**Kick-off: counter-drone pan-tilt jammer turret**

The interior ministry is tendering for portable turrets that its licensed teams will set up at airports and prisons. Each aims a zoom camera and four directional antennas together. Expect 200 a year.

**Supplied equipment (sizes fixed)**
- Two radio units, 69 × 172 × 28 mm, 0.75 kg, each giving off 45 W
- Two tubular antenna inserts, Ø64 × 357 mm
- Two blade inserts, 22 × 156 × 211 mm and 22 × 86 × 257 mm
- A satellite positioning antenna, Ø114 mm, M20 stem
- A zoom block, Ø72 × 206 mm

**Targets**
- Payload about 12 kg now and 25 kg later, centred within 150 mm of the tilt axis.
- Pan: endless, 24°/s. Tilt: 20° down to 60° up, 12°/s.
- With power off, hold 40 N m about pan and 50 N m about tilt. Free play at most 0.2° on either axis.
- Lens at least 1.2 m above ground when level, and at least 150 mm of upward adjustment.
- Everything that turns stays within a 1.1 m circle; the stand within 1.3 m. Teams have 12 mm ground stakes and anchor bolts.
- The head must also fit the ministry's 35 mm tube masts.
- Complete mass under 35 kg.
- IP67, −20 to +45 °C, both radios at full power.
- 24 V DC through one connector at the fixed end. The supply cabinet and emergency stop are separate.
- Radios, antennas and camera exchanged on site with hand tools, without opening the drives. Wearing parts should be standard items where possible.

The works cost, without the supplied equipment, should stay below €9,000. The tender is scored largely on price.

We are a machining and sheet-metal shop. We can't grind threads, and our deburring tumbler takes nothing longer than 350 mm.

# The design

**What the payload asks of each axis**

The full payload at its worst distance needs 25 × 9.81 × 0.15 = 37 N m about tilt, so I rate that axis at 40 N m running and 50 N m holding. Pan carries no weight moment. Taking 25 kg at a radius of 0.3 m, 2.25 kg m², reaching 24°/s in 0.2 s takes 4.7 N m. I rate it at 20 N m running, which leaves the rest for wind and seal drag, and 40 N m holding.

**Hanging the radios beside the head**

Lens and antennas must stay parallel, so one frame carries them all. Stacking the radio boxes on top would make a narrow turret. But boxes 260 and 377 mm high, standing on a plate 95 mm above the tilt axis, have their centres 225 and 283 mm up, outside the 150 mm limit. I hang them on either side, where their centres lie 53 mm below and 6 mm above the axis.

Two milled 6061 arms, 11 mm thick, carry a 10 mm top plate. On it lies a folded bridge of 4 mm 5052 sheet, 298 mm wide, with a box at each end and the camera in the middle. The price is width. The lower tube's dome sweeps furthest, at about 18° up: √(210² + 390²) + 45 = 488 mm.

**Holding still without power**

Servomotors with low-play planetary gearheads would be efficient, but each axis would need a brake, and the cost aim rules out two such sets. A single-start worm with a 4.36° lead angle should hold by friction alone. Module 1.5, 60 teeth and 55 mm centres put 50 / 0.0451 = 1.1 kN on the teeth at the tilt holding load.

A NEMA 23 stepper of 1.9 N m straight on the worm, at 38% without the belt's loss, gives 1.9 × 60 × 0.38 = 43 N m at standstill and less at speed, which is hardly a margin over 40. A 2:1 belt makes the ratio 120:1. With 1.0 N m from the motor at 480 rpm, pan gets 1.0 × 120 × 0.36 = 43 N m. With 1.5 N m at 240 rpm, tilt gets 65 N m. The 36% efficiency is the cost of doing without brakes.

Both axes use the same motor, belt, worm, wheel and bearing blocks. The worm is 420 stainless, hardened and polished because we can't grind its thread, and runs on a bought phosphor bronze wheel. Dowels locate its blocks and so fix the centre distance. Mesh play is 0.09 mm at 45.1 mm radius, or 0.11°. Absolute encoders read the axes themselves, so belt stretch doesn't enter the measured angle.

**Turning without end**

A wound cable can't give endless pan. The housing therefore turns round a fixed hollow spindle, and a 22 mm capsule slip ring reaches up into its 23 mm bore. Its tracks carry 2 A each, so the radios' 5 A takes three tracks a pole. Two opposed 32007 tapered rollers stand on either side of the pan wheel.

A key holds the 42CrMo4 spindle in the foot. At 40 N m it presses on the cast aluminium with 40 / 0.0175 = 2.3 kN over 12 × 3 mm, which is 64 MPa. Sand-cast A356 yields at about 165 in temper T6, which the model must still name.

The tilt shaft runs in 32005 rollers. Its 15 mm bore takes the 6 mm payload cable, so the moving joint needs no outside loop.

**Clearing the head at 60° up**

As the payload tips back, the top plate swings over the rear cover, with bolt ends 82 mm from the axis. A square-shouldered cover of the same 43 mm depth would reach 105 mm in that direction at 60°. The covers' upper faces therefore slope, which keeps them within 77 mm and leaves about 5 mm. Limit switches trip before a hardened pin in each cartridge meets the end of its arm's groove, 3° beyond the range.

**Castings for the head, sheet for the boxes**

Milling the housing from solid would start with a 9.7 kg block (208 × 196 × 88 mm). At 200 a year, A356 sand casting needs only patterns and core boxes as tooling, while die-casting tools would have few parts to pay for them. The housing has 5 mm walls, 1° draft and one core. Bearing seats and faces are machined afterwards. Foot and covers are cast likewise.

The radio boxes are folded from 2 mm 5052, with welded seams and a welded-in rim for a foam gasket. The right box and its lid are 377 mm long, too long for the tumbler, so a chamfer mill breaks their edges. The camera housing is a trough, lid and sun hood in extruded 6063: one die each, then sawing and drilling.

Antenna covers must pass radio waves. The blade inserts get moulded ASA radomes with 2.5 mm walls; the tubular ones get sawn PVC tube with ASA ends, bonded into turned aluminium seats. Silicone under those seats would have to be cut, renewed and left to cure at each exchange. A groove in each seat therefore holds a foam gasket like those under the radomes, squeezed from 3 to 2 mm as the metal lands on the box. The upper seat's screws lie outside its gasket, where open nuts would let water in, so theirs are closed.

**Getting 45 W out of a sealed box**

A fan would need openings. Instead, each radio is clamped back to back with a finned heat sink, with the 2 mm wall between them. Through 0.1 mm of paste and 0.2 mm of silicone at 1 W/m K over 0.0119 m², the drop is 45 × 0.0003 / 0.0119 = 1.1 K. What remains is the way into the air. With bare fins, I estimate the right radio at 35 K above dead still air, still to be tested.

Fins near 80 °C burn a hand at a touch. A guard of folded 1.5 mm sheet therefore covers each heat sink, with 4 mm slots that keep fingers out. Two of the radio's six screws are long, and hold the guard on spacers. It slows the air, so the radio will run warmer than that estimate.

**A stand that relies on its stakes**

Three 25 mm steel legs splay at 36°, and their shoes reach 573 mm from the centre. Standing free with the mast fully up, 31.5 kg tips at a push of 309 × 0.262 / 1.39 = 58 N at tilt-axis height. Resisting 150 N would need feet about 1.4 m out, more than twice what the brief allows. Each shoe therefore has a 13 mm hole for a stake or anchor bolt. A plate that warns against unstaked use is needed, and isn't in the model yet.

The 35 mm mast pins at three heights, 100 mm apart. Its collar and the head's socket are slit and drawn shut by M6 screws, each estimated to hold about 50 N m against pan's 40. The pins are for safety.

**Cables, assembly and service**

Supply and data enter by one connector on the foot. The payload cable parts at plugs in the head, at the right arm and at the right box, so head, boxes and camera are wired on separate benches.

The pan wheel goes in through the housing's open front, its bearings and spindle from below, then foot and tilt shaft. Each worm is laid in 3.5 mm farther from its wheel than it will run, and pushed into mesh. Covers, yoke, camera and boxes follow; the right box gets its lid last, because its two bolts to the bridge go in from inside.

In service, the camera lid opens with three latches. The left radio comes away with its box lid. The right one lifts out through the box's mouth once its guard is off and its heat sink's screws are out, and needs fresh paste; the sink stays on its silicone. The lower blade antenna's two screws are reached through the same mouth with the radio in place. Walls, radio, sockets and screw head leave 133 − 4 − 28 − 8 − 5 = 88 mm behind them, and a 4 mm hex key's short arm needs about 25. With the left box's lid off, the upper tubular antenna comes away after 8 + 2 = 10 screws and the lower after 4 + 2 = 6, each as one bonded unit with its tube and seat.

**Check against the brief**

- Payload: tilt torque met by calculation. 37 N m, about 1.5 for arms, top plate and bridge, and about 2.4 for a 0.2 s start make 41, against the motor's 65. That passes my rating of 40 even before wind and seal drag, so the rating must rise, and the wheel's maker confirm its teeth for it. The frame at 25 kg is to be tested.
- Range and speed: met by calculation; pan has no stops.
- Holding without power: to be tested, especially under vibration.
- Free play: the mesh gives 0.11° of the 0.2°; the whole axis is to be tested.
- Lens height: met, 1,347 mm, with 200 mm of adjustment. At the top setting only 58 mm of mast remains in collar and outer tube, so stiffness there is to be tested.
- Circles: met, 976 mm turning and 1,146 mm for the stand.
- 35 mm masts: met by the clamp, with a 35.4 mm bore; the safety screw needs a hole in the ministry's mast, and I have yet to ask whether it may be drilled.
- Mass: met on estimate. The budget is 27.5 kg, but the parts add up to about 31.5 kg with today's payload. With 25 kg they would reach 44.5, so the ministry must say which payload its 35 kg covers.
- IP67: to be tested.
- Full radio power at 45 °C: missed as it stands. On a calm day the case may pass 80 °C behind its guard, and the radio's thermal cut-back may act. Before release, both heat sinks must grow, and their guards with them, until a still-air test at 45 °C, with the guards on and tilted 60° up where the fins draw worst, keeps the cases below the cut-back temperature, which I have to get from the radio's maker; the extra metal must fit in the 3.5 kg left under the mass limit. The same test has to show that the guards themselves are safe to touch. The model still has the smaller heat sinks.
- −20 °C: not shown. The drag of cold grease and seals has to be worked out against the motors' torque, then tested.
- 24 V through one connector: met, with at most 5 A a rail on 8 A pins. The drives' 4 A fills their two slip ring tracks a pole, so they need a third or a lower current limit.
- Exchange on site: met for camera, radios and all four directional antennas, with the right-hand radio the slow one. The positioning antenna comes off too, by one M20 nut behind the left lid, with a cranked spanner. The tubular antennas take 10 and 6 screws behind the left lid's 8, and no joint has to be cut or left to cure.
- Standard wearing parts: met for motors, belts, bearings and seals; missed for the worm pairs, which we must stock.
- Works cost: not costed, so the €9,000 stays open until all parts are priced, before we tender. The shared drive set, brakeless worms, sand castings and folded boxes serve it.

design.py (build123d, millimetres) builds the pieces and their assembly, and ends with product, the parts list, where each made piece names the folder of its shop programs. Its other words: bodies: what moves as one, the first standing still; joins: how the copies of a body hold; joints: a tree, each at 0 in the pose drawn; after: joints that move first; holds_by: the pair that keeps a setting, or hand, or load; stops: copies that meet at the end of a range; couples: gears, screws, belts and cables; cables: drawn only; order: each copy with the way it comes from, and how far; show: about six seconds of the product at work; yearly: how many are made in a year; spec: the ratings, loads, sizes and flows of such a product; turn: leaves its place by turning; drives: what moves each axis; tools: tool points with their payload. Part 1 of 5:

FILE: design.py
"""Mast-mounted counter-drone turret: a worm-driven pan-tilt head with a zoom camera and two antenna boxes, on a tripod.

Radio units and antenna inserts are bought, sealed assemblies, drawn as envelopes with their fixing holes.
"""

from functools import cache
from math import acos, asin, atan2, cos, degrees, hypot, pi, radians, sin, sqrt, tan

from build123d import *


UP, DOWN, RIGHT, LEFT, BACK, FRONT = (0, 0, 1), (0, 0, -1), (1, 0, 0), (-1, 0, 0), (0, 1, 0), (0, -1, 0)
ON, UNDER = (Align.CENTER, Align.CENTER, Align.MIN), (Align.CENTER, Align.CENTER, Align.MAX)
SIDES = (-1, 1)

# Shop standards
PITCH = {3: 0.5, 4: 0.7, 5: 0.8, 6: 1, 8: 1.25, 12: 1.5, 16: 1.5, 20: 1.5}  # ISO coarse; glands and vents are fine, 1.5
CLEAR = {3: 3.4, 4: 4.5, 5: 5.5, 6: 6.6, 8: 9, 12: 12.2, 16: 16.2, 20: 20.2}
WASHER = {4: (4.3, 9, 0.8), 5: (5.3, 10, 1), 6: (6.4, 12, 1.6), 8: (8.4, 16, 1.6)}  # ISO 7089: bore, outside, thickness
CLINCH = {3: (4.2, 6.3, 1.5), 4: (5.4, 7.9, 2), 5: (6.4, 8.7, 2)}  # self-clinching nuts: shank, body, height
SINK = 2.24  # ISO 10642 head, in diameters
TIGHT, PRESS = 0.01, 0.02  # close fits; interference of bearing rings and dowels (m5 journals, N7 seats)
GASKET_T, GASKET_GAP = 1.5, 1.2  # EPDM sheet, squeezed by a fifth when the metal beside it lands
FOAM_T, FOAM_GAP = 3, 2  # closed-cell EPDM foam, squeezed by a third
SHIM_T, PAN_SHIM, TILT_SHIM = 0.5, (55, 62), (41, 47)  # chosen at assembly to preload the tapered rollers; their bores clear the cages
DRAFT, SHORT_THREAD = 1, 8
EDGE_BREAK = 0.3  # milled on the cut edges of pieces that are too long for the tumbler

# Axes
FOOT_Z = 1000  # underside of the foot above the floor
HEAD_RISE, TILT_RISE = 54, 138  # head underside over the foot's; tilt axis over the head's underside
TILT_RANGE, OVERTRAVEL = (-20, 60), 3
TILT_MID, TILT_HALF = sum(TILT_RANGE) / 2, (TILT_RANGE[1] - TILT_RANGE[0]) / 2

# Stand
MAST_D, MAST_WALL, MAST_L = 35, 2.5, 450
SLEEVE_TUBE_D, SLEEVE_TUBE_WALL, SOCKET_WALL = 40, 2, 2.3  # outer tube and socket
ADAPTER_W, ADAPTER_T, ADAPTER_R = 180, 5, 14
ADAPTER_HOLE_D, ADAPTER_HOLE_PCD = 50, 114  # lighten the plate under the foot
SOCKET_L, SOCKET_PIN_DROP, PIN_HOLE_D, KNOB_NECK_D = 58, 38, 8.5, 15
SLIT_W, SOCKET_SLIT_L = 5, 46  # socket and mast collar are slit at the back and drawn shut by screws, which holds the heading
SOCKET_LUG, SOCKET_CLAMP_Y, SOCKET_CLAMP_Z = (14.5, 30.5, 12), 24.5, 9
MAST_TOP = FOOT_Z - ADAPTER_T
MAST_PIN_DROP, MAST_PIN_STEP = 200, 100
OUTER_L, OUTER_Z, STOP_BOLT_Z = 510, 255, 266  # the bolt keeps the brace collar on the tube
COLLAR_D, COLLAR_NECK_D, COLLAR_H, COLLAR_SEAT, COLLAR_PLAY = 49, 44, 66, 28, 0.4
COLLAR_Z = OUTER_Z + OUTER_L - COLLAR_SEAT
COLLAR_PIN_Z, COLLAR_PIN_X = MAST_TOP - MAST_PIN_DROP - COLLAR_Z, 27
COLLAR_KNOB_Z, COLLAR_KNOB_ANGLE, COLLAR_KNOB_R = 44, -103, 31
COLLAR_SCREW_Z, COLLAR_SCREW_ANGLES, COLLAR_SCREW_R = 15, (-30, 150), 24.1
COLLAR_STEP, COLLAR_LUG_W, COLLAR_FILLET = 32, 16, 5.5
COLLAR_EAR, COLLAR_CLAMP_Y, COLLAR_CLAMP_Z = (26, 36), 30, (14, 52)  # width and reach; a screw for the outer tube, and one for the mast
LEG_D, LEG_WALL, LEG_END, LEG_REACH, LEG_SPLAY = 25, 1.5, 13, 812, 36  # tripod
LEG_ANGLES, LEG_PIVOT_R = (-90, 30, 150), 46
SHOE, SHOE_HEEL, STAKE_X, STAKE_HOLE_D, SHOE_DRAIN = (74, 40, 2.5), 24, 34, 13, (15, 5)  # for 12 mm ground stakes or anchor bolts
LEG_PIVOT_Z = SHOE[2] + LEG_REACH * cos(radians(LEG_SPLAY))
SPIDER_D, SPIDER_FILLET, LEG_COLLAR_H, BRACE_COLLAR_H, FORK_ROOT, EAR_T, EAR_R = 56, 6.5, 24, 20, 25, 6, 11
BRACE_W, BRACE_T, BRACE_L, BRACE_END, BRACE_AT = 16, 2.5, 240, 8, 400
BRACE_SPAN = BRACE_AT * sin(radians(LEG_SPLAY))
BRACE_PIVOT_Z = LEG_PIVOT_Z - BRACE_AT * cos(radians(LEG_SPLAY)) - sqrt(BRACE_L**2 - BRACE_SPAN**2)

# Foot
FOOT_W, FOOT_CORNER, FOOT_FLANGE_T, FOOT_H = 170, 13, 11, 51
PEDESTAL_D, FOOT_WALL = 139, 5
RIB_OFFSET, RIB_ROOT, RIB_TIP, RIB_H, FOOT_BLEND = 28, (168, 8.2), (122, 6), 48, (4, 2.5)
FOOT_BOLTS = [(x * 66, y * 66) for x in SIDES for y in SIDES]
FOOT_SPOT_D, FOOT_SPOT_Z = 18, 9.5
FOOT_RECESS, FOOT_RECESS_Y = (30, 6, 1), -78  # in the flange, between the front ribs
FOOT_DECK, FOOT_HUB, FOOT_HUB_D, DRAIN_W = (36, 42), (27, 44), 56, 10
BASE_LID_D, BASE_GASKET_D, BASE_LID_T, BASE_LID_SEAT, BASE_LID_PCD = 144, 136, 3, 4.5, 122
SLEEVE_SEAT_Z = 39.5  # floor of the counterbore in which the seal sleeve and its O-ring stand
RING_LEAD_ANGLE, SLEEVE_LEAD_L, SEAT_LEAD_L = 20, 1, 1.2  # lead-ins for that O-ring, on the sleeve's end and in the counterbore's mouth (ISO 3601-2)
RING_POST_X, RING_POST_Z, RING_PLATE, LEAD_SLOT_W = 40, 14, (92, 48, 3), 14  # slip ring's bracket
CONNECTOR_Y, CONNECTOR_Z, CONNECTOR_SPOT_D = 72, 26, 27
SLIP_D, SLIP_L, SLIP_FLANGE, SLIP_PCD, SLIP_ROTOR = 22, 47, (44, 3), 35, (10.5, 8)  # capsule slip ring; its leads leave both ends along the axis

# Head housing and covers
HEAD_W, HEAD_H, HEAD_CORNER, HEAD_CORNER_R = 208, 196, (22, 24), 6
HALF, HEAD_WALL, LUG_T = 44, 5, 10  # half the housing's depth
COVER_H, COVER_WALL, COVER_CREASE, COVER_LIP = 43, 4, 125, 1.5
COVER_BROW, COVER_TOP_H, COVER_CHIN, COVER_CHEEK = (190, 10), 5, (14, 30), (89, 33)  # where the facets end
COVER_SCREWS = {16: [(-82, 186.5), (0, 186.5), (82, 186.5)], 40: [(-98.5, 98), (98.5, 98)], 30: [(-77.5, 7), (77.5, 7)]}  # by length
COVER_HOLES = [spot for spots in COVER_SCREWS.values() for spot in spots]
COVER_GRIP, COVER_BORE_D, COVER_BOSS_R = 9, 8, (5, 7.2)  # screw length under the rim; counterbore; boss at rim and face
COVER_EDGE_R = 3  # blends between the facets
COVER_FLAT_X, COVER_FLAT_DEPTH = 94.5, 12  # the side bosses are milled back from the drive plates
VENT_Z, VENT_X, VENT_SPOT_D = 62, 103.5, 19

# Worm drive, the same on both axes; x points away from the wheel, y toward the motor, z along the worm
# Meshes and roller bearings are packed with synthetic worm-gear grease, NLGI 2, which is renewed with the covers off
MODULE, WHEEL_TEETH, CENTRES, PRESSURE_ANGLE, BACKLASH = 1.5, 60, 55, 20, 0.09
LEAD_ANGLE = 4.36  # under 5 degrees: the worm holds without power
WHEEL_PD = MODULE * WHEEL_TEETH / cos(radians(LEAD_ANGLE))
WORM_PD, WORM_LEAD = 2 * CENTRES - WHEEL_PD, pi * WHEEL_PD / WHEEL_TEETH
WORM_OD, WORM_ROOT = WORM_PD + 2 * MODULE, WORM_PD - 2.5 * MODULE
WORM_GAP = WORM_LEAD / 2 - 2.5 * MODULE * tan(radians(PRESSURE_ANGLE))  # width of the groove's floor
WORM_L, WORM_SHANK_D, WORM_END_D, WORM_END, CENTRE_DEPTH = 28, 14, 8, 32, 2.5
WHEEL_FACE, WHEEL_HUB_D, WHEEL_HUB_L, WHEEL_BORE = 14, 56, 18, 40
WHEEL_OD, WHEEL_RIM_D, WHEEL_WEB, TIP_CLEARANCE = 94.6, 80, 6, MODULE / 4
FLAG_R, FLAG_LEAD = 35, 10.5  # a limit switch sees its flag 9 degrees off centre, so it trips half-way between range and hard stop
FLAG_ANGLES = [90 + way * (TILT_HALF + FLAG_LEAD) + end for way, end in zip(SIDES, TILT_RANGE)]
WORM_BEARING = (10, 26, 8)  # 7000 angular contact
BLOCK_T, BLOCK_SIZE, BLOCK_R, BLOCK_BOSS_D = 5, (34, 44), 5, 32
BLOCK_HOLES = [(x * 12, y * 17) for x in SIDES for y in SIDES]
BLOCK_DOWEL_D, BLOCK_DOWELS = 3, [(-5, y) for _, y in BLOCK_HOLES[:2]]  # two dowels set each block, and so the centre distance
BLOCK_BOSS_H, BLOCK_LIP_D = 11, 22
END_BLOCK_H, CUP_D, CUP_PITCH, CUP_THREAD_L = 17, 28, 1, 7  # M28 x 1
CUP_H, CUP_RECESS, CUP_NOSE, CUP_PINS = 10.5, 3, (25.6, 3.5), [(-9, 0), (9, 0)]
WORM_WAY_W, WORM_WAY_SHIFT = 26, 4  # the worm goes in clear of the wheel
MOTOR_AT, MOTOR_W, MOTOR_L, MOTOR_FLANGE_T = (9.5, 51), 56.4, 76, 6
BAY_ROOM, BAY_R, BAY_DEPTH = 1.2, 7.5, (56, 17)  # milled round each motor: from its own face, and from the far one
MOTOR_PATTERN, MOTOR_PILOT, MOTOR_SHAFT = 47.14, (38.1, 1.6), (6.35, 24)  # NEMA 23
MOTOR_HOLES = [(x * MOTOR_PATTERN / 2, y * MOTOR_PATTERN / 2) for x in SIDES for y in SIDES]
WING_W, BELT_TAKE_UP = 56, 1.5
BELT_PITCH, BELT_W, BELT_T, PULLEY_TEETH = 3, 9, 1.2, (16, 32)  # 177-3GT
PULLEY_Z, PULLEY_W, PULLEY_HUB = 19, 12, (18, 7)
PULLEY_OD = [teeth * BELT_PITCH / pi - 0.76 for teeth in PULLEY_TEETH]
FLAT = 0.5  # on motor shaft and worm

# Pan joint, heights over the head's underside
PAN_WHEEL_Z = 29
PAN_BEARING = (35, 62, 18, 14)  # 32007: bore, outside, width, cup's width
PAN_CUPS = (PAN_WHEEL_Z - WHEEL_HUB_L / 2 - PAN_BEARING[2], PAN_WHEEL_Z + WHEEL_HUB_L / 2 + PAN_BEARING[2])
PAN_PAD_Z, PAN_CAP_D, PAN_CAP_T, PAN_CAP_PCD = -3, 86, 6, 74
PAN_BOSS_D, PAN_BOSS_LOW, PAN_BOSS_HIGH, PAN_LIP_D = 72, (11, 18), (39, 59), 54
DECK_LEFT, DECK_RIGHT = (39, 43), (43, 49)
SEAL = (45, 55, 6)  # radial lip seal, on all three shaft exits
O_RING_CORD, O_GROOVE = 1.5, (2, 1.15)
SPINDLE_BORE, SPINDLE_ENDS, SPINDLE_THREAD_L = 23, (FOOT_HUB[0] - 9.5 - HEAD_RISE, 66), 10.5
LOCK_NUT = (52, 9)  # KMK 7, M35 x 1.5
SLEEVE_NOSE, CAGE_ROOM = 41, 4  # the 32007's abutment on the cone's small end, and the room for its cage
FOOT_KEY_L = 12  # square-ended, of the wheel key's section
WHEEL_KEY, HUB_KEY = (8, 7, 16, 4), (6, 6, 16, 3.5)  # DIN 6885 sections, smaller than the shafts call for because these are hollow: width, height, length, depth in the shaft
RING_BORE, RING_D, RING_L, RING_SCREW_ANGLE = 30, 44, 6, -55  # magnetic encoder ring
READER, READER_X, READER_HOLES = (10.4, 16, 8), 28, (-5, 5)  # its read head
PAN_BRACKET_T, PAN_BRACKET_Z, PAN_BRACKET_X = 2, 68, (17, 35.5)
PAN_BRACKET_HOLES = [(21.5, 52), (31, 52)]
DRIP_X, DRIP_HALF = -27, 30  # the bracket reaches under the tilt mesh, and keeps its grease off encoder and bearing
ROTOR_TUBE_D, ROTOR_TUBE_WALL, ROTOR_TUBE_L, ROTOR_TUBE_GRIP = 16, 3, 62, 0.6
GUARD_R, GUARD_T, GUARD_RISE, GUARD_FOOT, GUARD_SCREWS = 12.5, 1.5, 9, (8, 3), [(5, y * 26) for y in SIDES]  # between the tilt worm and the slip ring's leads
CLIP_AT, CLIP_H = (23, -21), 22  # holds the controller's two leads
PAYLOAD_PLUG_AT, PAYLOAD_PLUG = (24, 35), (13, 24)

# Tilt joint, lengths from the pan axis
TILT_WHEEL_X = -13.5
TILT_BEARING, TILT_BEARING_X = (25, 47, 15, 11.5), 88  # 32005, and its outer face
TILT_SHAFT_HALF, TILT_SHAFT_BORE, TILT_COLLAR, CIRCLIP = 113, 15, (44, 5), (37.5, 1.75)  # DIN 471-40
CABLE_SLOT = (52, 32, 10)  # middle, length, width
CARTRIDGE_D, CARTRIDGE_FLANGE, CARTRIDGE_SEAT_X, CARTRIDGE_PCD = 58, (79, 4), 103, 70
TILT_BOSS_D, TILT_BOSS_X, HUB_KEY_X = 82, 94, 100
HUB_PCD, HUB_NOSE, DOWEL_D, DOWEL_DEPTH, ARM_THREAD_DEPTH = 35, (30, 4), 4, 6, 11  # the nose is the 32005's abutment
STOP_R, STOP_D, STOP_L, STOP_SEAT, STOP_DEPTH = 34, 6, 20, 8, 4.5
TILT_PAD_D, TILT_PAD_X, END_RING = 9, 90, (20, 2.5, 1.9)  # pads behind the blind holes; the O-ring on each shaft end: bore, cord, gap
TILT_BRACKET_T, TILT_BRACKET_X, TILT_BRACKET_Z, TILT_BRACKET_Y = 3, (12, 43), (109, 181), -17.5
TILT_BRACKET_HOLES = [(28, 176), (38, 176)]
SWITCH_GAP = 1
BOARD_X, BOARD_Z, BOARD_T, BOARD_EDGE, STANDOFF_L = (-90, 20), (42, 108), 1.6, 4.5, 25
BOARD_HOLES = [(x, z) for x in (BOARD_X[0] + BOARD_EDGE, BOARD_X[1] - BOARD_EDGE) for z in (BOARD_Z[0] + BOARD_EDGE, BOARD_Z[1] - BOARD_EDGE)]
BOARD_SIZE = (BOARD_X[1] - BOARD_X[0], BOARD_Z[1] - BOARD_Z[0])
BOARD_MID = (sum(BOARD_X) / 2, sum(BOARD_Z) / 2)
PLUGS = {"Supply plug": (2, 3.96, 8.5), "Four-way plug": (4, 2.5, 6), "Encoder plug": (5, 2, 4.8), "Switch plug": (3, 2, 4.8)}  # JST VH, XH, PH: ways, pitch, height
PLUG_L, PLUG_PINS = 15, 13.5  # a mated pair's length, and its pins from the board's edge
SOCKETS = {  # kind, the edge that it faces, and its place along that edge
    "J1": ("Supply plug", RIGHT, 16), "J2": ("Four-way plug", RIGHT, 2), "J3": ("Four-way plug", BACK, -14), "J4": ("Four-way plug", BACK, -33),
    "J5": ("Encoder plug", RIGHT, -13), "J6": ("Encoder plug", BACK, 4), "J7": ("Switch plug", BACK, 18), "J8": ("Switch plug", BACK, 30),
}

# Yoke and bridge, from the crossing of the axes
ARM_X, ARM_T, ARM_TOP, ARM_EDGE = 111, 11, 95, 2.5
ARM_OUTLINE = [(46, ARM_TOP), (46, 73), (32, 25), (32, -20), (19, -33)]
ARM_POCKET, ARM_POCKET_DEPTH, ARM_POCKET_R = [(3, 42), (29, 42), (38, 74), (3, 74)], 6, 4.5
TOP_T, TOP_SCREWS_Y, TOP_SLOT_X, TOP_SLOT_Y, TOP_SLOT_W, TOP_HOLE_D = 10, (-36, 0, 36), (11, 95), 26, 5.5, 12
BRIDGE_SCREWS = [(x * 85, y * 37) for x in SIDES for y in SIDES]
TIE_Y, TIE_DROP = 126, 8  # the cross cable hangs in a tie under the bridge
OUTLET_SIZE, OUTLET_NECK, OUTLET_EDGE, OUTLET_FLANGE_T = (56, 48, 21), (26, 46), 7, 5
OUTLET_SCREWS = [(x * 23, y * 17) for x in SIDES for y in SIDES]
OUTLET_ROOM, OUTLET_WAY, OUTLET_NOTCH_R, PORT_THREAD_L = (45, 6), (15, 27, 18), 4.5, 16  # the arm's face closes room and way all round
PLATE_T, BRIDGE_HALF, BRIDGE_Y, BRIDGE_HEM = 4, 149, (-60, 135), 69
BRIDGE_TOP = ARM_TOP + PLATE_T
BRIDGE_TAB_X, BRIDGE_TAB_W, BRIDGE_TAB_Z, TIE_HOLE_D = 84, 16, 73, 4
GUSSET, GUSSET_Y = (20, 23), (-30, 116)
HANGER_LOW = -183
RIGHT_BOLTS_Y, RIGHT_BOLTS_Z, RIGHT_WINDOW = (-39, 56), (76.5, 33, -164), (77, 220, -50)
LEFT_BOLTS = [(62, 82.5), (100, 82.5)]
LEFT_SLOTS_Y, LEFT_SLOTS_Z, LEFT_SLOT_W, LEFT_SCREWS_Z = (60, 92), ((3, 66), (-128, -50)), 5.5, (52, -62)
LEFT_TABS_Z, LEFT_TAB_H, LEFT_TAB_L = (32, -153), 35, 17

# Side boxes
BOX_T, BOX_LIP, BOX_SEAM, RIM_T, LID_SCREW_IN = 2, 14, 0.4, 5, 8
BOX_X = BRIDGE_HALF + PLATE_T
RIGHT_BOX, RIGHT_FRONT = (133, 377, 86), -58  # deep, high, wide
LEFT_BOX, LEFT_FRONT = (114, 260, 93), 30  # wide, high, deep
RIGHT_MID = (RIGHT_FRONT + RIGHT_BOX[0] / 2, HANGER_LOW + RIGHT_BOX[1] / 2)
LEFT_MID = (-BOX_X - LEFT_BOX[0] / 2, HANGER_LOW + LEFT_BOX[1] / 2)
RIGHT_LID_SCREWS = [(x * (RIGHT_BOX[0] / 2 - LID_SCREW_IN), k * 89) for x in SIDES for k in range(-2, 3)]
LEFT_LID_SCREWS = [(x * (LEFT_BOX[0] / 2 - LID_SCREW_IN), k * 80) for x in SIDES for k in (-1.5, -0.5, 0.5, 1.5)]
RADIO, RADIO_HOLES = (69, 172, 28), [(x * 10.5, y * 76) for x in SIDES for y in (-1, 0, 1)]
RIGHT_RADIO_Z, LEFT_RADIO_Z = -90, -56  # each radio unit is back to back with its heat sink
HOLDERS_Z, HOLDER_HOLES = (0, -76, -152), [(x * 10.5, 0) for x in SIDES]  # three pairs of screws in the right hanger's window
HOLDER, HOLDER_LEADS, HOLDER_LEAD_H = (30, 8, 12), {3: -3, 4: 3}, 9  # they carry the holders of the right radio's leads; each groove's diameter and place
HEAT_SINK, HEAT_SINK_BASE, FINS, FIN_PITCH, FIN_T = (76, RADIO[1], 40), 4, 8, 10.5, (2, 1.2)  # on the back of each box
FIN_GUARD, FIN_GUARD_T, FIN_GUARD_SLOT = (82, RADIO[1] + 6, HEAT_SINK[2] - 1), 1.5, 4  # wide, long, deep; the slots keep fingers out
FIN_GUARD_TOP = HEAT_SINK[2] + 1 + FIN_GUARD_T
SINK_HOLES, FIN_GUARD_HOLES = RADIO_HOLES[1:5], RADIO_HOLES[::5]  # two of each radio unit's six screws are long, and hold the guard too
FUSE_BAR, FUSE_BAR_Z, FUSE_BAR_HOLES = (101, 28, 25), 162, (-44.5, -10.5, 10.5, 44.5)
RADOME_X, RADOME_WALL, RADOME_LIP, RADOME_GASKET_W = 196, 2.5, 2, 3.5
RADOME_BASE_T, RADOME_BOND = 10, 0.3  # a base of the radome's own plastic, bonded into its lip
UPPER_RADOME = dict(z=82, root=(65, 212, 28), tip=(34, 122, 16.5), length=236, nose=16, screws=70)
LOWER_RADOME = dict(z=-108, root=(60, 112, 27), tip=(36, 82, 17.5), length=282, nose=17, screws=35)
FEED_HOLE_D = 12  # for each insert's socket
TUBE_WALL, TUBE_SEAT, TUBE_INSERT_SCREWS, GLUE = 2.5, 4, 24, 0.1
TUBE_GASKET, TUBE_GASKET_PLAY = (83, 91), 0.25  # bore and outside; it lies in a groove under each tube's seat
UPPER_TUBE, UPPER_TUBE_Z, CAP_D, CAP_T, SPIGOT_L = (82, 382), 20, 85, 3, 10
TUBE_FLANGE_D, TUBE_FLANGE_PCD, TUBE_FLANGE_NECK = 112, 99, (90, 15)
LOWER_TUBE, LOWER_TUBE_Z, DOME_WALL = (90, 390), -124, 4
ROOT_D, ROOT_H, ROOT_PCD, ROOT_FLOOR = 106, 22, 76, 10
MUSHROOM_Y, MUSHROOM_D, MUSHROOM_STEM_D, MUSHROOM_Z, MUSHROOM_RIBS = 64, 114, 43, (32, 57, 82, 110), 36
LEFT_GLAND_Z, LEFT_VENT_Z = 45, -158
BOX_PLUG_PITCH, BOX_PLUG_L, BOX_PLUG_THREAD = 33, 38, 8  # payload, cross and camera cables plug into the right box's back

# Camera, heights over its underside
CAMERA_FOOT, CAMERA_BOLT_X = (130, 84, 5), 55
CAMERA_SCREWS = [(x * 30, y * 30) for x in SIDES for y in SIDES]
CAMERA_FRONT, BEZEL_T, BEZEL_RIM, BEZEL_RECESS, TROUGH_L, REAR_CAP_T = -155, 12, 2.8, 4.5, 330, 4
TROUGH_Y = CAMERA_FRONT + BEZEL_T + GASKET_GAP
CAMERA_OUTLINE, CAMERA_H, CAMERA_CORNERS = [(42, 0), (64, 11.5), (77.3, 88.5)], 103, (12, 8, 14)
CAMERA_WALL, LENS_Z, LENS_HOLE_D, MASK_T, WINDOW_T = 2.5, 51, 84, 1, 3
SEAM_Z, EAR_X, EAR_H, LEDGE_X, SEAL_STRIP = 68, 82, 3, 67, (71.5, 8, 2)
BEAD_R, BEAD_NECK, HOOK_PLAY, HOOK_T, LID_SWING = 3.5, 1.8, 0.25, 2, 82  # the lid hinges on a bead, and stands open past its balance
LID_TAPER, LID_ROOM_R, ARCH_W, SHOULDER_L = 8, 12, 6, 8  # it closes down on a foam arch on each end cap's shoulder
EAR_SPAN = (48, 76)
PORTS, PORT_R, PORT_DEPTH = [(x * u, v) for x in SIDES for u, v in ((57.5, 17.5), (64.5, 59))], 5, 11
LIMITER_D = 7  # spacers in the end gaskets
RAIL_X, RAIL_W, RAIL_H, RAIL_THREAD_DEPTH = 43, 8, 10, 5
HOOD_OUTLINE, HOOD_H, HOOD_Y, HOOD_RIB_W, HOOD_SCREWS_Y = [(83, 77.5), (69.5, 98)], 111, (-200, 200), 9, (-110, 25, 160)
HOOD_EDGE_R = 0.5  # the die rounds the hood's long edges
LATCHES_Y, LATCH_SCREWS_Z, LATCH_WALL, LATCH_THREAD, HOOD_THREAD = (-110, 25, 160), (41, 50), 9, 5.5, 4.5
TRAY_W, TRAY_Y, TRAY_T, TRAY_TAB_H = 96, (-130, 150), 2, 56
TRAY_SCREWS = [(x * RAIL_X, y) for x in SIDES for y in (-115, 125)]
ZOOM_SCREWS_Y, HEATER_Y, TERMINAL_Y, TRAY_PARTS_X = (-70, 40), 115, 88, 20
FAN_Z, FAN, FAN_PATTERN = 33, (40, 10), 32
CAMERA_GLAND, CAMERA_VENT, REAR_POCKET, REAR_POCKET_Z = (34, 30), (-34, 30), (112, 14, 6.5), 80  # in the rear cap


def at(x, y, z, way=UP, toward=None):
    """A place whose z axis points along way, and whose x axis along toward."""
    return Location(Plane((x, y, z), x_dir=toward, z_dir=way))


def around(diameter, count, first=0):
    """Spots evenly spaced on a pitch circle."""
    return [polar(diameter / 2, first + k * 360 / count) for k in range(count)]


def polar(r, angle):
    return r * cos(radians(angle)), r * sin(radians(angle))


def radial(r, angle, z):
    """A place on a round piece that looks outward."""
    return at(*polar(r, angle), z, (*polar(1, angle), 0), UP)


def on(z, spots, way=UP):
    return [at(x, y, z, way) for x, y in spots]


FOOT = Pos(0, 0, FOOT_Z)
HEAD = FOOT * Pos(0, 0, HEAD_RISE)
CRADLE = HEAD * Pos(0, 0, TILT_RISE)
PAN_WORM = at(CENTRES, 0, PAN_WHEEL_Z, FRONT, RIGHT)  # in the head
TILT_WORM = at(TILT_WHEEL_X, 0, TILT_RISE - CENTRES, BACK, DOWN)
WORMS = (PAN_WORM, TILT_WORM)
DRIVES = [HEAD * worm for worm in WORMS]
SHAFT = CRADLE * at(0, 0, 0, RIGHT, UP)
ENDS = [CRADLE * at(0, 0, 0, way, UP) for way in (LEFT, RIGHT)]  # of the tilt axis: z outward, x up
FACES = [HEAD * at(0, 0, 0, FRONT, RIGHT), HEAD * at(0, 0, 0, BACK, LEFT)]  # of the housing: z outward, y up
BOARD = FACES[0] * Pos(*BOARD_MID, HALF + STANDOFF_L)
RIGHT_SIDE = CRADLE * at(BOX_X, *RIGHT_MID, RIGHT, BACK)  # each box: z toward its lid, y up
LEFT_SIDE = CRADLE * at(LEFT_MID[0], LEFT_FRONT, LEFT_MID[1], BACK, LEFT)
RADOMES = [CRADLE * at(RADOME_X, RIGHT_FRONT, r["z"], FRONT, RIGHT) for r in (UPPER_RADOME, LOWER_RADOME)]
TUBES = [CRADLE * at(LEFT_MID[0], LEFT_FRONT, z, FRONT, RIGHT) for z in (UPPER_TUBE_Z, LOWER_TUBE_Z)]
CAMERA = CRADLE * Pos(0, 0, BRIDGE_TOP + CAMERA_FOOT[2])
SHELL = CAMERA * at(0, TROUGH_Y + TROUGH_L, 0, FRONT, RIGHT)  # the camera's sections: z forward from the trough's back, y up
TRAY = CAMERA * Pos(0, 0, RAIL_H)
LEGS = [Rot(0, 0, a) * Pos(LEG_PIVOT_R, 0, LEG_PIVOT_Z) * Rot(0, 180 - LEG_SPLAY, 0) for a in LEG_ANGLES]  # z down the leg
BRACES = [Rot(0, 0, a) * Pos(LEG_PIVOT_R, 0, BRACE_PIVOT_Z) * Rot(0, degrees(asin(BRACE_SPAN / BRACE_L)), 0) for a in LEG_ANGLES]


# Features that many pieces have; each works on the part that is being built
def drilled(places, d, depth, blind=False):
    with Locations(*places):
        Cylinder(d / 2, depth, align=UNDER, mode=Mode.SUBTRACT)
    if blind:
        with Locations(*[place * Pos(0, 0, -depth) for place in places]):
            Cone(0, d / 2, 0.3 * d, align=UNDER, mode=Mode.SUBTRACT)


def tapped(places, d, depth):
    """Blind threads, drilled three pitches deeper."""
    drilled(places, d, depth)
    drilled(places, d - PITCH[d], depth + 3 * PITCH[d], blind=True)


def dowel_seats(places, d):
    """Blind holes, reamed for a pressed dowel."""
    drilled(places, d - PRESS, DOWEL_DEPTH + 0.5)
    drilled(places, d - 0.2, DOWEL_DEPTH + 1, blind=True)


def sunk(places, d, depth):
    drilled(places, CLEAR[d], depth)
    with Locations(*places):
        Cone(0, SINK * d / 2, SINK * d / 2, align=UNDER, mode=Mode.SUBTRACT)


def block(x, y, z, mode=Mode.ADD):
    """A box between two values on each axis."""
    with Locations((sum(x) / 2, sum(y) / 2, sum(z) / 2)):
        Box(abs(x[1] - x[0]), abs(y[1] - y[0]), abs(z[1] - z[0]), mode=mode)


def strip(x, y, mode=Mode.ADD):
    """A rectangle between two values on each axis, in the sketch that is being drawn."""
    with Locations((sum(x) / 2, sum(y) / 2)):
        Rectangle(abs(x[1] - x[0]), abs(y[1] - y[0]), mode=mode)


def boss(places, d, height):
    with Locations(*places):
        Cylinder(d / 2, height, align=ON)


def eased(corners):
    """The points of an outline; a third number chamfers its corner."""
    points = []
    for k, corner in enumerate(corners):
        if len(corner) == 2:
            points.append(corner)
            continue
        for other in (corners[k - 1], corners[(k + 1) % len(corners)]):
            share = corner[2] / hypot(other[0] - corner[0], other[1] - corner[1])
            points.append(tuple(a + share * (b - a) for a, b in zip(corner[:2], other[:2])))
    return points


def shape(corners, plane=Plane.XY, radius=0):
    with BuildSketch(plane) as sketch:
        with BuildLine():
            Polyline(eased(corners), close=True)
        make_face()
        if radius:
            fillet(sketch.vertices(), radius)
    return sketch.sketch


def both_sides(half):
    return [*half, *[(-x, y) for x, y in reversed(half)]]


def rounded(width, height, radius, z=0):
    with BuildSketch(Plane.XY.offset(z)) as sketch:
        RectangleRounded(width, height, radius)
    return sketch.sketch


def turn(corners, mode=Mode.ADD):
    """Revolves a half section of (radius, z) about z."""
    revolve(shape(corners, Plane.XZ), Axis.Z, mode=mode)


def slot(place, length, width, depth):
    with BuildSketch(Plane(place)) as sketch:
        SlotOverall(length, width)
    extrude(sketch.sketch, -depth, mode=Mode.SUBTRACT)


def key_seat(key, d, z):
    """A keyway on the +x side of a shaft."""
    slot(at(d / 2, 0, z, RIGHT, UP), key[2], key[0], key[3])


def key_top(key, bore):
    """How far a hub's keyway reaches from the axis."""
    return bore / 2 + key[1] - key[3] + 0.3


def keyway(key, bore, z):
    block((0, key_top(key, bore)), (-key[0] / 2, key[0] / 2), z, Mode.SUBTRACT)


def flange(root, outward, way, width, length, t):
    """A flange bent square at a radius of t. root: middle of the bend's start, on the outer skin; length: over the outside."""
    with BuildSketch(Plane(root, x_dir=outward, z_dir=Vector(outward).cross(Vector(way)))) as section:
        with BuildLine():
            CenterArc((0, 2 * t), 2 * t, -90, 90)
            Polyline((2 * t, 2 * t), (2 * t, length), (t, length), (t, 2 * t))
            CenterArc((0, 2 * t), t, -90, 90)
            Line((0, t), (0, 0))
        make_face()
    extrude(section.sketch, width / 2, both=True)


# Stand
def tube(d, wall, length, holes=()):
    """A sawn tube along z, with cross holes of (diameter, angle, z)."""
    with BuildPart() as part:
        with BuildSketch():
            Circle(d / 2)
            Circle(d / 2 - wall, mode=Mode.SUBTRACT)
        extrude(amount=length)
        for size, angle, z in holes:
            drilled([radial(d / 2, angle, z)], size, d / 2)
    return part.part


def across(d, angle, z):
    return [(d, angle, z), (d, angle + 180, z)]


SOCKET_HOLES = [(PIN_HOLE_D, -90, SOCKET_L - SOCKET_PIN_DROP)]  # the knob's screw is the safety pin
MAST_HOLES = across(PIN_HOLE_D, 90, MAST_L - SOCKET_PIN_DROP) + [h for k in range(3) for h in across(PIN_HOLE_D, 0, MAST_L - MAST_PIN_DROP - k * MAST_PIN_STEP)]
OUTER_HOLES = [(4.2, a, COLLAR_Z + COLLAR_SCREW_Z - OUTER_Z) for a in COLLAR_SCREW_ANGLES] + [(5.2, a + 180, LEG_PIVOT_Z - OUTER_Z) for a in LEG_ANGLES]  # for the tips of the collars' screws
OUTER_HOLES += across(CLEAR[6], 0, STOP_BOLT_Z - OUTER_Z)
LEG_HOLES = across(CLEAR[6], 90, LEG_END) + across(CLEAR[6], 90, LEG_END + BRACE_AT)


def make_socket():
    with BuildPart() as part:
        add(tube(SLEEVE_TUBE_D, SOCKET_WALL, SOCKET_L, SOCKET_HOLES))
        slot(radial(SLEEVE_TUBE_D / 2, 90, 0), 2 * SOCKET_SLIT_L, SLIT_W, 2 * SOCKET_WALL)
    return part.part


SOCKET_CLAMP = at(SOCKET_LUG[0], SOCKET_CLAMP_Y, SOCKET_LUG[2] / 2, RIGHT)


def make_socket_lug():
    """One is welded on each side of the slit"""
    x, y, t = SOCKET_LUG
    with BuildPart() as part:
        with BuildSketch():
            strip((SLIT_W / 2, x), (0, y))
            Circle(SLEEVE_TUBE_D / 2, mode=Mode.SUBTRACT)
        extrude(amount=t)
        drilled([SOCKET_CLAMP], CLEAR[6], x)
    return part.part


def make_mast():
    return tube(MAST_D, MAST_WALL, MAST_L, MAST_HOLES)


def make_outer_tube():
    return tube(SLEEVE_TUBE_D, SLEEVE_TUBE_WALL, OUTER_L, OUTER_HOLES)


def make_leg():
    """Mitred to stand flat on its shoe."""
    length, splay = LEG_END + LEG_REACH, radians(LEG_SPLAY)
    with BuildPart() as part:
        add(tube(LEG_D, LEG_WALL, length + LEG_D, LEG_HOLES))
        split(bisect_by=Plane((0, 0, length), z_dir=(sin(splay), 0, cos(splay))), keep=Keep.BOTTOM)
    return part.part


def make_leg_shoe():
    """Has a hole for a stake, and a slot under the leg's wall that drains it"""
    length, width, t = SHOE
    with BuildPart() as part:
        with BuildSketch():
            with Locations((length / 2 - SHOE_HEEL, 0)):
                SlotOverall(length, width)
        extrude(amount=t)
        drilled([at(STAKE_X, 0, t)], STAKE_HOLE_D, t)
        slot(at(-LEG_D / 2, 0, t), *SHOE_DRAIN, t)
    return part.part


def make_brace():
    with BuildPart() as part:
        with BuildSketch():
            with Locations((BRACE_L / 2, 0)):
                SlotOverall(BRACE_L + 2 * BRACE_END, BRACE_W)
            with Locations((0, 0), (BRACE_L, 0)):
                Circle(CLEAR[6] / 2, mode=Mode.SUBTRACT)
        extrude(amount=BRACE_T)
    return part.part


def make_adapter_plate():
    with BuildPart() as part:
        extrude(rounded(ADAPTER_W, ADAPTER_W, ADAPTER_R), ADAPTER_T)
        drilled(on(ADAPTER_T, FOOT_BOLTS), CLEAR[8], ADAPTER_T)
        drilled(on(ADAPTER_T, around(ADAPTER_HOLE_PCD, 4)), ADAPTER_HOLE_D, ADAPTER_T)
    return part.part


COLLAR_THREADS = [radial(COLLAR_KNOB_R, COLLAR_KNOB_ANGLE, COLLAR_KNOB_Z), radial(COLLAR_PIN_X, 0, COLLAR_PIN_Z)]
COLLAR_SCREWS = [radial(COLLAR_SCREW_R, a, COLLAR_SCREW_Z) for a in COLLAR_SCREW_ANGLES]


COLLAR_CLAMPS = [at(COLLAR_EAR[0] / 2, COLLAR_CLAMP_Y, z, RIGHT) for z in COLLAR_CLAMP_Z]
COLLAR_EAR_T = (COLLAR_EAR[0] - SLIT_W) / 2


def collar_section(d, lugs):
    """A round with lugs of (reach, width, angle), blended in."""
    with BuildSketch() as sketch:
        Circle(d / 2)
        for reach, width, angle in lugs:
            with PolarLocations(reach / 2, 1, angle):
                RectangleRounded(reach, width, 1)
        fillet([v for v in sketch.vertices() if abs(hypot(v.X, v.Y) - d / 2) < 0.01 and abs(v.Y) > 0.01], COLLAR_FILLET)
    return sketch.sketch


def collar_skirt():
    """Round, with a flat under each screw's head."""
    with BuildSketch() as sketch:
        add(collar_section(COLLAR_D, [(*COLLAR_EAR[::-1], 90)]))
        with PolarLocations(COLLAR_SCREW_R + 1, 2, COLLAR_SCREW_ANGLES[0]):
            Rectangle(2, 10, mode=Mode.SUBTRACT)
    return sketch.sketch


def collar_neck():
    """The knobs' bosses are lugs of the neck's full height"""
    return collar_section(COLLAR_NECK_D, [(COLLAR_KNOB_R, COLLAR_LUG_W, COLLAR_KNOB_ANGLE), (COLLAR_PIN_X, COLLAR_LUG_W, 0), (*COLLAR_EAR[::-1], 90)])


def make_mast_collar():
    wide, narrow = (SLEEVE_TUBE_D + COLLAR_PLAY) / 2, (MAST_D + COLLAR_PLAY) / 2
    with BuildPart() as part:
        extrude(collar_skirt(), COLLAR_STEP)
        extrude(Pos(0, 0, COLLAR_STEP) * collar_neck(), COLLAR_H - COLLAR_STEP)
        turn([(0, 0), (wide + 0.8, 0), (wide, 0.8), (wide, COLLAR_SEAT), (narrow, COLLAR_SEAT), (narrow, COLLAR_H - 0.8), (narrow + 0.8, COLLAR_H), (0, COLLAR_H)], Mode.SUBTRACT)
        drilled(COLLAR_THREADS, 8, COLLAR_PIN_X - 5)
        drilled([radial(COLLAR_PIN_X, 180, COLLAR_PIN_Z)], PIN_HOLE_D, COLLAR_PIN_X)
        drilled(COLLAR_SCREWS, 4, 10)
        block((-SLIT_W / 2, SLIT_W / 2), (0, COLLAR_EAR[1]), (0, COLLAR_H), Mode.SUBTRACT)
        drilled(COLLAR_CLAMPS, CLEAR[6], COLLAR_EAR_T)
        drilled(COLLAR_CLAMPS, 6, COLLAR_EAR[0])
    return part.part


CLEVIS_GAP = LEG_D + COLLAR_PLAY
CLEVIS_W = CLEVIS_GAP + 2 * EAR_T
SPIDER_SCREWS = [radial(SPIDER_D / 2, a + 180, 0) for a in LEG_ANGLES]
BRACE_KNOB = radial(SPIDER_D / 2, LEG_ANGLES[0] + 180, 0)


def spider_outline(width, gap=0):
    """A ring on the outer tube with a lug, or a fork, toward each leg."""
    reach = LEG_PIVOT_R + EAR_R
    with BuildSketch() as sketch:
        Circle(SPIDER_D / 2)
        with PolarLocations(reach / 2, 3, LEG_ANGLES[0]):
            RectangleRounded(reach, width, 2)
        fillet([v for v in sketch.vertices() if abs(hypot(v.X, v.Y) - SPIDER_D / 2) < 0.01 and abs(v.Y) > 0.01], SPIDER_FILLET)
        if gap:
            with PolarLocations(FORK_ROOT + reach / 2, 3, LEG_ANGLES[0]):
                RectangleRounded(reach, gap, SPIDER_FILLET, mode=Mode.SUBTRACT)
    return sketch.sketch


def spider_pins(width):
    return [Rot(0, 0, a) * at(LEG_PIVOT_R, width / 2, 0, BACK) for a in LEG_ANGLES]


def spider(height, width, gap=0):
    with BuildPart() as part:
        extrude(spider_outline(width, gap), height / 2, both=True)
        Cylinder((SLEEVE_TUBE_D + COLLAR_PLAY) / 2, height, mode=Mode.SUBTRACT)
        drilled(spider_pins(width), CLEAR[6], width)
    return part.part


def make_leg_collar():
    with BuildPart() as part:
        add(spider(LEG_COLLAR_H, CLEVIS_W, CLEVIS_GAP))
        drilled(SPIDER_SCREWS, 5, 10)
    return part.part


def make_brace_collar():
    with BuildPart() as part:
        add(spider(BRACE_COLLAR_H, LEG_D))
        drilled([BRACE_KNOB], 8, SPIDER_D / 2)
    return part.part


# Foot
BASE_LID_HOLES = around(BASE_LID_PCD, 6)
RING_POSTS = [(x * RING_POST_X, 0) for x in SIDES]
SLIP_HOLES = around(SLIP_PCD, 3, -90)
CONNECTOR = at(0, CONNECTOR_Y, CONNECTOR_Z, BACK)
SLEEVE_SEAT_D, RING_LEAD_SLOPE = SEAL[0] + 0.05, tan(radians(RING_LEAD_ANGLE))


FOOT_INNER, FOOT_LEAN = PEDESTAL_D / 2 - FOOT_WALL, tan(radians(1.5))


def foot_room(stock=0):
    """The room under the foot's deck, which a sand core forms"""
    hub, deck, reach = FOOT_HUB_D / 2, FOOT_DECK[0], 14
    with BuildPart() as part:
        turn([(0, -stock), (FOOT_INNER + stock * FOOT_LEAN, -stock), (FOOT_INNER - deck * FOOT_LEAN, deck, 2), (hub, deck, 2), (hub - 0.5, FOOT_HUB[0] - stock), (0, FOOT_HUB[0] - stock)])
        with BuildSketch(Plane.XY.offset(BASE_LID_SEAT)) as lobes:
            with PolarLocations((BASE_LID_PCD + reach) / 2, len(BASE_LID_HOLES)):
                SlotCenterToCenter(reach, 9)
        extrude(lobes.sketch, deck, taper=-1.5, mode=Mode.SUBTRACT)
        with Locations(*on(RING_POST_Z, RING_POSTS)):
            Cone(5, 6, deck, align=ON, mode=Mode.SUBTRACT)
        if stock:
            extrude(lobes.sketch, -stock, taper=1.5, mode=Mode.SUBTRACT)
            with Locations(*on(RING_POST_Z, RING_POSTS)):
                Cone(4.9, 5, stock, align=UNDER, mode=Mode.SUBTRACT)
    return part.part


def foot_casting(stock=0):
    """The foot as it leaves the sand, with stock on its underside, hub and posts."""
    w, inner, lean, hub = FOOT_W / 2, FOOT_INNER, FOOT_LEAN, FOOT_HUB_D / 2
    square = [(w, w, FOOT_CORNER), (-w, w, FOOT_CORNER), (-w, -w, FOOT_CORNER), (w, -w, FOOT_CORNER)]
    with BuildPart() as part:
        Cone(PEDESTAL_D / 2, PEDESTAL_D / 2 - FOOT_H * lean, FOOT_H, align=ON, rotation=(0, 0, 45))
        for place in [Rot(0, 0, a) * Pos(0, RIB_OFFSET, 0) for a in (0, 90, 180, 270)]:
            loft([place * rounded(*RIB_ROOT, 2.5, FOOT_FLANGE_T - 5), place * rounded(*RIB_TIP, 2.5, RIB_H)])
        wall = part.faces().filter_by(GeomType.CONE).sort_by(SortBy.AREA)[-1]
        fillet([edge for wire in wall.wires() for edge in wire.edges() if FOOT_FLANGE_T < edge.center().Z < RIB_H], FOOT_BLEND[0])
        extrude(shape(square, radius=3), FOOT_FLANGE_T, taper=1.5)
        fillet(part.faces().filter_by(Plane.XY).filter_by_position(Axis.Z, FOOT_FLANGE_T, FOOT_FLANGE_T + 1)[0].inner_wires()[0].edges(), FOOT_BLEND[1])
        loft([Pos(0, CONNECTOR_Y - 5) * rounded(34, 14, 3, FOOT_FLANGE_T - 0.5), Pos(0, CONNECTOR_Y - 5) * rounded(32, 12.4, 3, FOOT_DECK[1])])  # connector pad
        if stock:
            extrude(shape(square, radius=3), -stock, taper=1.5)
        add(foot_room(stock), mode=Mode.SUBTRACT)
        tray = [(0, FOOT_HUB[1] + stock), (hub - 1, FOOT_HUB[1] + stock), (hub, FOOT_DECK[1]), (inner - 1.5, FOOT_DECK[1], 2), (inner - 1, FOOT_H), (0, FOOT_H)]
        turn(tray, Mode.SUBTRACT)
        for x in SIDES:
            extrude(Pos(x * inner, 0) * rounded(20, DRAIN_W, 2, FOOT_DECK[1]), FOOT_H - FOOT_DECK[1], taper=-3, mode=Mode.SUBTRACT)  # drains
        extrude(Pos(0, FOOT_RECESS_Y) * rounded(*FOOT_RECESS[:2], 2, FOOT_FLANGE_T - FOOT_RECESS[2]), 2 * FOOT_RECESS[2], taper=-15, mode=Mode.SUBTRACT)
    return part.part


def make_foot():
    seat, top = SLEEVE_SEAT_D / 2, FOOT_HUB[1]
    with BuildPart() as part:
        add(foot_casting())
        drilled([at(0, 0, 0, DOWN)], BASE_LID_D + 1, BASE_LID_SEAT - GASKET_GAP)
        drilled([at(0, 0, 0, DOWN)], BASE_GASKET_D + 1, BASE_LID_SEAT)
        drilled([at(0, 0, FOOT_HUB[1])], PAN_BEARING[0], FOOT_HUB[1] - FOOT_HUB[0])
        turn([(0, SLEEVE_SEAT_Z), (seat, SLEEVE_SEAT_Z), (seat, top - SEAT_LEAD_L), (seat + SEAT_LEAD_L * RING_LEAD_SLOPE, top), (0, top)], Mode.SUBTRACT)
        keyway(WHEEL_KEY, PAN_BEARING[0], FOOT_HUB)
        drilled(on(FOOT_FLANGE_T, FOOT_BOLTS), FOOT_SPOT_D, FOOT_FLANGE_T - FOOT_SPOT_Z)
        drilled(on(FOOT_FLANGE_T, FOOT_BOLTS), CLEAR[8], FOOT_FLANGE_T)
        tapped(on(BASE_LID_SEAT, BASE_LID_HOLES, DOWN), 3, SHORT_THREAD)
        tapped(on(RING_POST_Z, RING_POSTS, DOWN), 4, LUG_T)
        drilled([CONNECTOR * Pos(0, 0, 4)], CONNECTOR_SPOT_D, 4)
        drilled([CONNECTOR], 20, 14)
    return part.part


def make_base_lid():
    with BuildPart() as part:
        Cylinder(BASE_LID_D / 2, BASE_LID_T, align=ON)
        sunk(on(BASE_LID_T, BASE_LID_HOLES), 3, BASE_LID_T)
    return part.part


def make_base_gasket():
    with BuildPart() as part:
        with BuildSketch():
            Circle(BASE_GASKET_D / 2)
            Circle(BASE_LID_PCD / 2 - 5, mode=Mode.SUBTRACT)
        extrude(amount=GASKET_T)
        drilled(on(GASKET_T, BASE_LID_HOLES), CLEAR[3], GASKET_T)
    return part.part


def make_slip_ring_bracket():
    length, width, t = RING_PLATE
    with BuildPart() as part:
        extrude(rounded(length, width, 16), t)
        slot(at(0, width / 2, t, UP, BACK), width + LEAD_SLOT_W, LEAD_SLOT_W, t)  # the stator's leads turn in this, toward the connector
        drilled(on(t, RING_POSTS), CLEAR[4], t)
        drilled(on(t, SLIP_HOLES), CLEAR[3], t)
    return part.part


# Head
def head_outline(inset=0, plane=Plane.XY):
    w, (dx, dy) = HEAD_W / 2, HEAD_CORNER
    with BuildSketch(plane) as sketch:
        add(shape(both_sides([(w - dx, 0), (w, dy), (w, HEAD_H - dy), (w - dx, HEAD_H)]), radius=HEAD_CORNER_R + 2))
        if inset:
            offset(amount=-inset)
    return sketch.sketch


def housing_skin(stock=0, grow=0):
    """The outside of the housing, with draft both ways from its middle."""
    with BuildPart() as part:
        for way in SIDES:
            extrude(head_outline(-HALF * tan(radians(DRAFT)) - grow, Plane.XZ), way * (HALF + stock), taper=DRAFT)
    return part.part


CAP_HOLES, CARTRIDGE_HOLES = around(PAN_CAP_PCD, 6), around(CARTRIDGE_PCD, 4, 45)
STOP_HOLES = [polar(STOP_R, way * TILT_MID) for way in (1, -1)]  # the left pin's, the right pin's
TILT_SEATS = [at(x * CARTRIDGE_SEAT_X, 0, TILT_RISE, (x, 0, 0), UP) for x in SIDES]

def housing_room(stock=0, prints=0):
    """The inside of the housing, which one sand core forms: all but decks, bosses and lugs"""
    w, face, (px, py) = HEAD_W / 2, HALF + stock, BLOCK_SIZE
    ends = [(way * (HALF - LUG_T), way * face) for way in SIDES]
    with BuildPart() as lugs:
        for worm, x, z in ((PAN_WORM, (CENTRES - px / 2, CENTRES + py / 2), (0, PAN_WHEEL_Z + py / 2)), (TILT_WORM, (TILT_WHEEL_X - py / 2, TILT_WHEEL_X + py / 2), (DECK_LEFT[0], TILT_RISE - CENTRES + px / 2))):
            for y in ends:
                block(x, y, z)
            slot(worm * Pos(WORM_WAY_SHIFT - 10, 0, face), WORM_WAY_W + 20, WORM_WAY_W, 2 * face)
    with BuildPart() as part:
        extrude(head_outline(HEAD_WALL, Plane.XZ), face + prints, both=True)
        add(lugs.part, mode=Mode.SUBTRACT)
        block((-w, 0), (-face, face), DECK_LEFT, Mode.SUBTRACT)
        block((0, w), (-face, face), DECK_RIGHT, Mode.SUBTRACT)
        drilled([at(0, 0, PAN_BOSS_LOW[0])], PAN_CAP_D, PAN_BOSS_LOW[0])
        drilled([at(0, 0, PAN_BOSS_LOW[1])], PAN_BOSS_D, PAN_BOSS_LOW[1])
        drilled([at(0, 0, PAN_BOSS_HIGH[1])], PAN_BOSS_D + 0.4, PAN_BOSS_HIGH[1] - PAN_BOSS_HIGH[0])
        drilled([at(x * w, 0, TILT_RISE, (x, 0, 0)) for x in SIDES], TILT_BOSS_D, w - TILT_BOSS_X)
        drilled([seat * Pos(*spot) for seat, stop in zip(TILT_SEATS, STOP_HOLES) for spot in (*CARTRIDGE_HOLES, stop)], TILT_PAD_D, CARTRIDGE_SEAT_X - TILT_PAD_X)
        for way in SIDES:
            with BuildSketch(Plane.XZ.offset(way * face)):
                add(screw_pads())
            extrude(amount=-way * (16 + stock), mode=Mode.SUBTRACT)
        for x, z in BOARD_HOLES:
            block((-w if x < 0 else TILT_WHEEL_X + py / 2 - 1, x + 4.5), ends[0], (z - 6.5, z + 4.5), Mode.SUBTRACT)
        block((TILT_BRACKET_HOLES[0][0] - 5, TILT_BRACKET_HOLES[1][0] + 5), ends[0], (TILT_BRACKET_HOLES[0][1] - 5, HEAD_H), Mode.SUBTRACT)
        block((0, PAN_BRACKET_X[1]), ends[1], (DECK_RIGHT[0], PAN_BRACKET_HOLES[0][1] + 5), Mode.SUBTRACT)
    return part.part


def screw_pads():
    """Metal round each cover screw, run out to the nearest wall."""
    with BuildSketch() as sketch:
        for x, z in COVER_HOLES:
            angle = 90 if z > HEAD_H - HEAD_CORNER[1] else -90 if z < HEAD_CORNER[1] else 90 - 90 * x / abs(x)
            with Locations(Pos(x, z) * Rot(0, 0, angle) * Pos(5, 0)):
                SlotCenterToCenter(10, 9.4)
    return sketch.sketch


def housing_outside(stock=0):
    with BuildPart() as part:
        add(housing_skin(stock))
        add(housing_skin(0, stock + 1 - PAN_PAD_Z) & Pos(0, 0, HEAD_WALL - 1) * Cylinder(PAN_CAP_D / 2, HEAD_WALL - 1 - PAN_PAD_Z + 4 * stock, align=UNDER, mode=Mode.PRIVATE))
    return part.part


def housing_face_holes(way):
    """Threads in the front (-1) or back (1) of the housing: spots as (x, z), size, depth, and whether they go through."""
    blocks = [(p.X, p.Z) for worm in WORMS for p in [(worm * Pos(x, y)).position for x, y in BLOCK_HOLES]]
    small = BOARD_HOLES if way < 0 else PAN_BRACKET_HOLES
    return [(COVER_HOLES, 4, COVER_GRIP, False), (blocks + (TILT_BRACKET_HOLES if way < 0 else []), 4, LUG_T, True), (small, 3, 7, False)]


DOWEL_SPOTS = [(p.X, p.Z) for worm in WORMS for p in [(worm * Pos(*spot)).position for spot in BLOCK_DOWELS]]
BAYS = [(worm * Pos(*MOTOR_AT, HALF), BAY_DEPTH[0]) for worm in WORMS] + [(PAN_WORM * at(*MOTOR_AT, -HALF, DOWN, RIGHT), BAY_DEPTH[1])]


def motor_bay(place):
    """Room for a motor and its take-up, whatever the core's shift."""
    return place * rounded(MOTOR_W + 2 * BAY_ROOM, MOTOR_W + 2 * BAY_ROOM + BELT_TAKE_UP, BAY_R)


def make_housing():
    with BuildPart() as part:
        add(housing_outside())
        add(housing_room(prints=1), mode=Mode.SUBTRACT)
        bore, lip = (PAN_BEARING[1] - PRESS) / 2, PAN_LIP_D / 2
        turn([(0, PAN_PAD_Z), (bore + 0.8, PAN_PAD_Z), (bore, PAN_PAD_Z + 0.8), (bore, PAN_CUPS[1]), (lip, PAN_CUPS[1]), (lip, PAN_BOSS_HIGH[1]), (0, PAN_BOSS_HIGH[1])], Mode.SUBTRACT)
        tapped(on(PAN_PAD_Z, CAP_HOLES, DOWN), 4, SHORT_THREAD)
        for seat, stop in zip(TILT_SEATS, STOP_HOLES):
            drilled([seat * Pos(0, 0, 3)], CARTRIDGE_FLANGE[0] + 1, 3)
            drilled([seat], CARTRIDGE_D, CARTRIDGE_SEAT_X - TILT_BOSS_X)
            with Locations(seat):
                Cone(CARTRIDGE_D / 2, CARTRIDGE_D / 2 + 0.8, 0.8, align=UNDER, mode=Mode.SUBTRACT)
            tapped([seat * Pos(*spot) for spot in CARTRIDGE_HOLES], 4, SHORT_THREAD)
            drilled([seat * Pos(*stop)], STOP_D + 0.1, STOP_SEAT + 0.5, blind=True)
        drilled([at(-VENT_X - 3, 0, VENT_Z, LEFT)], VENT_SPOT_D, 3)
        drilled([at(-VENT_X, 0, VENT_Z, LEFT)], 12, 8)
        for way in SIDES:
            for spots, d, depth, through in housing_face_holes(way):
                tapped([at(x, way * HALF, z, (0, way, 0)) for x, z in spots], d, depth + 2 * PITCH[d] * through)
            dowel_seats([at(x, way * HALF, z, (0, way, 0)) for x, z in DOWEL_SPOTS], BLOCK_DOWEL_D)
        for place, depth in BAYS:
            extrude(motor_bay(place), -depth, mode=Mode.SUBTRACT)
    return part.part


def cover_facets():
    """The planes of the cover's face, each looking outward."""
    w, crease, (brow, brow_h), (chin, chin_h), (cheek, cheek_h) = HEAD_W / 2, COVER_CREASE, COVER_BROW, COVER_CHIN, COVER_CHEEK
    corners = [[(0, 0, COVER_H), (1, 0, COVER_H), (0, 1, COVER_H)], [(0, crease, COVER_H), (1, crease, COVER_H), (0, brow, brow_h)]]
    corners += [[(0, brow, brow_h), (1, brow, brow_h), (0, HEAD_H, COVER_TOP_H)], [(0, chin, COVER_H), (1, chin, COVER_H), (0, 0, chin_h)]]
    corners += [[(x * cheek, crease, COVER_H), (x * w, crease, cheek_h), (x * cheek, y, z)] for x in SIDES for y, z in ((0, COVER_H), COVER_BROW)]
    normals = [(Vector(b) - Vector(a)).cross(Vector(c) - Vector(a)) for a, b, c in corners]
    return [Plane(three[0], z_dir=n if n.Z > 0 else -n) for three, n in zip(corners, normals)]


def cover_body(side, face, stock):
    draft = DRAFT * (1.5 if side else 1)
    with BuildPart() as part:
        extrude(head_outline(side - stock * tan(radians(draft)), Plane.XY.offset(-stock)), COVER_H + 1 + stock, taper=draft)
        for facet in cover_facets():
            split(bisect_by=facet.offset(-face), keep=Keep.BOTTOM)
        if not side:
            facets = [f.edges() for f in part.faces() if f.normal_at().Z > 0.5]
            fillet([edge for edge in part.edges() if sum(edge in edges for edges in facets) == 2], COVER_EDGE_R)
    return part.part


def cover_room(stock=0):
    """The inside of the cover, which a sand core forms"""
    with BuildPart() as room:
        add(cover_body(HEAD_WALL, COVER_WALL, stock))
        for spots, (rim, face), height in ((COVER_HOLES, COVER_BOSS_R, COVER_H), ([(x, y + 3) for x, y in COVER_SCREWS[16]], (6.5, 7.5), COVER_H / 2)):
            with Locations(*on(-stock, spots)):
                Cone(rim - stock * (face - rim) / height, face, height + stock, align=ON, mode=Mode.SUBTRACT)
    return room.part


def make_cover():
    with BuildPart() as part:
        add(cover_body(0, 0, GASKET_GAP))
        extrude(head_outline(COVER_LIP), -GASKET_GAP, mode=Mode.SUBTRACT)  # the lip round the gasket lands on the housing
        add(cover_room(), mode=Mode.SUBTRACT)
        block((-COVER_FLAT_X, COVER_FLAT_X), (COVER_SCREWS[40][0][1] - 10, COVER_SCREWS[40][0][1] + 10), (0, COVER_FLAT_DEPTH), Mode.SUBTRACT)
        drilled(on(COVER_H, COVER_HOLES), CLEAR[4], COVER_H)
        for length, spots in COVER_SCREWS.items():
            drilled(on(COVER_H, spots), COVER_BORE_D, COVER_H - length + COVER_GRIP)
    return part.part
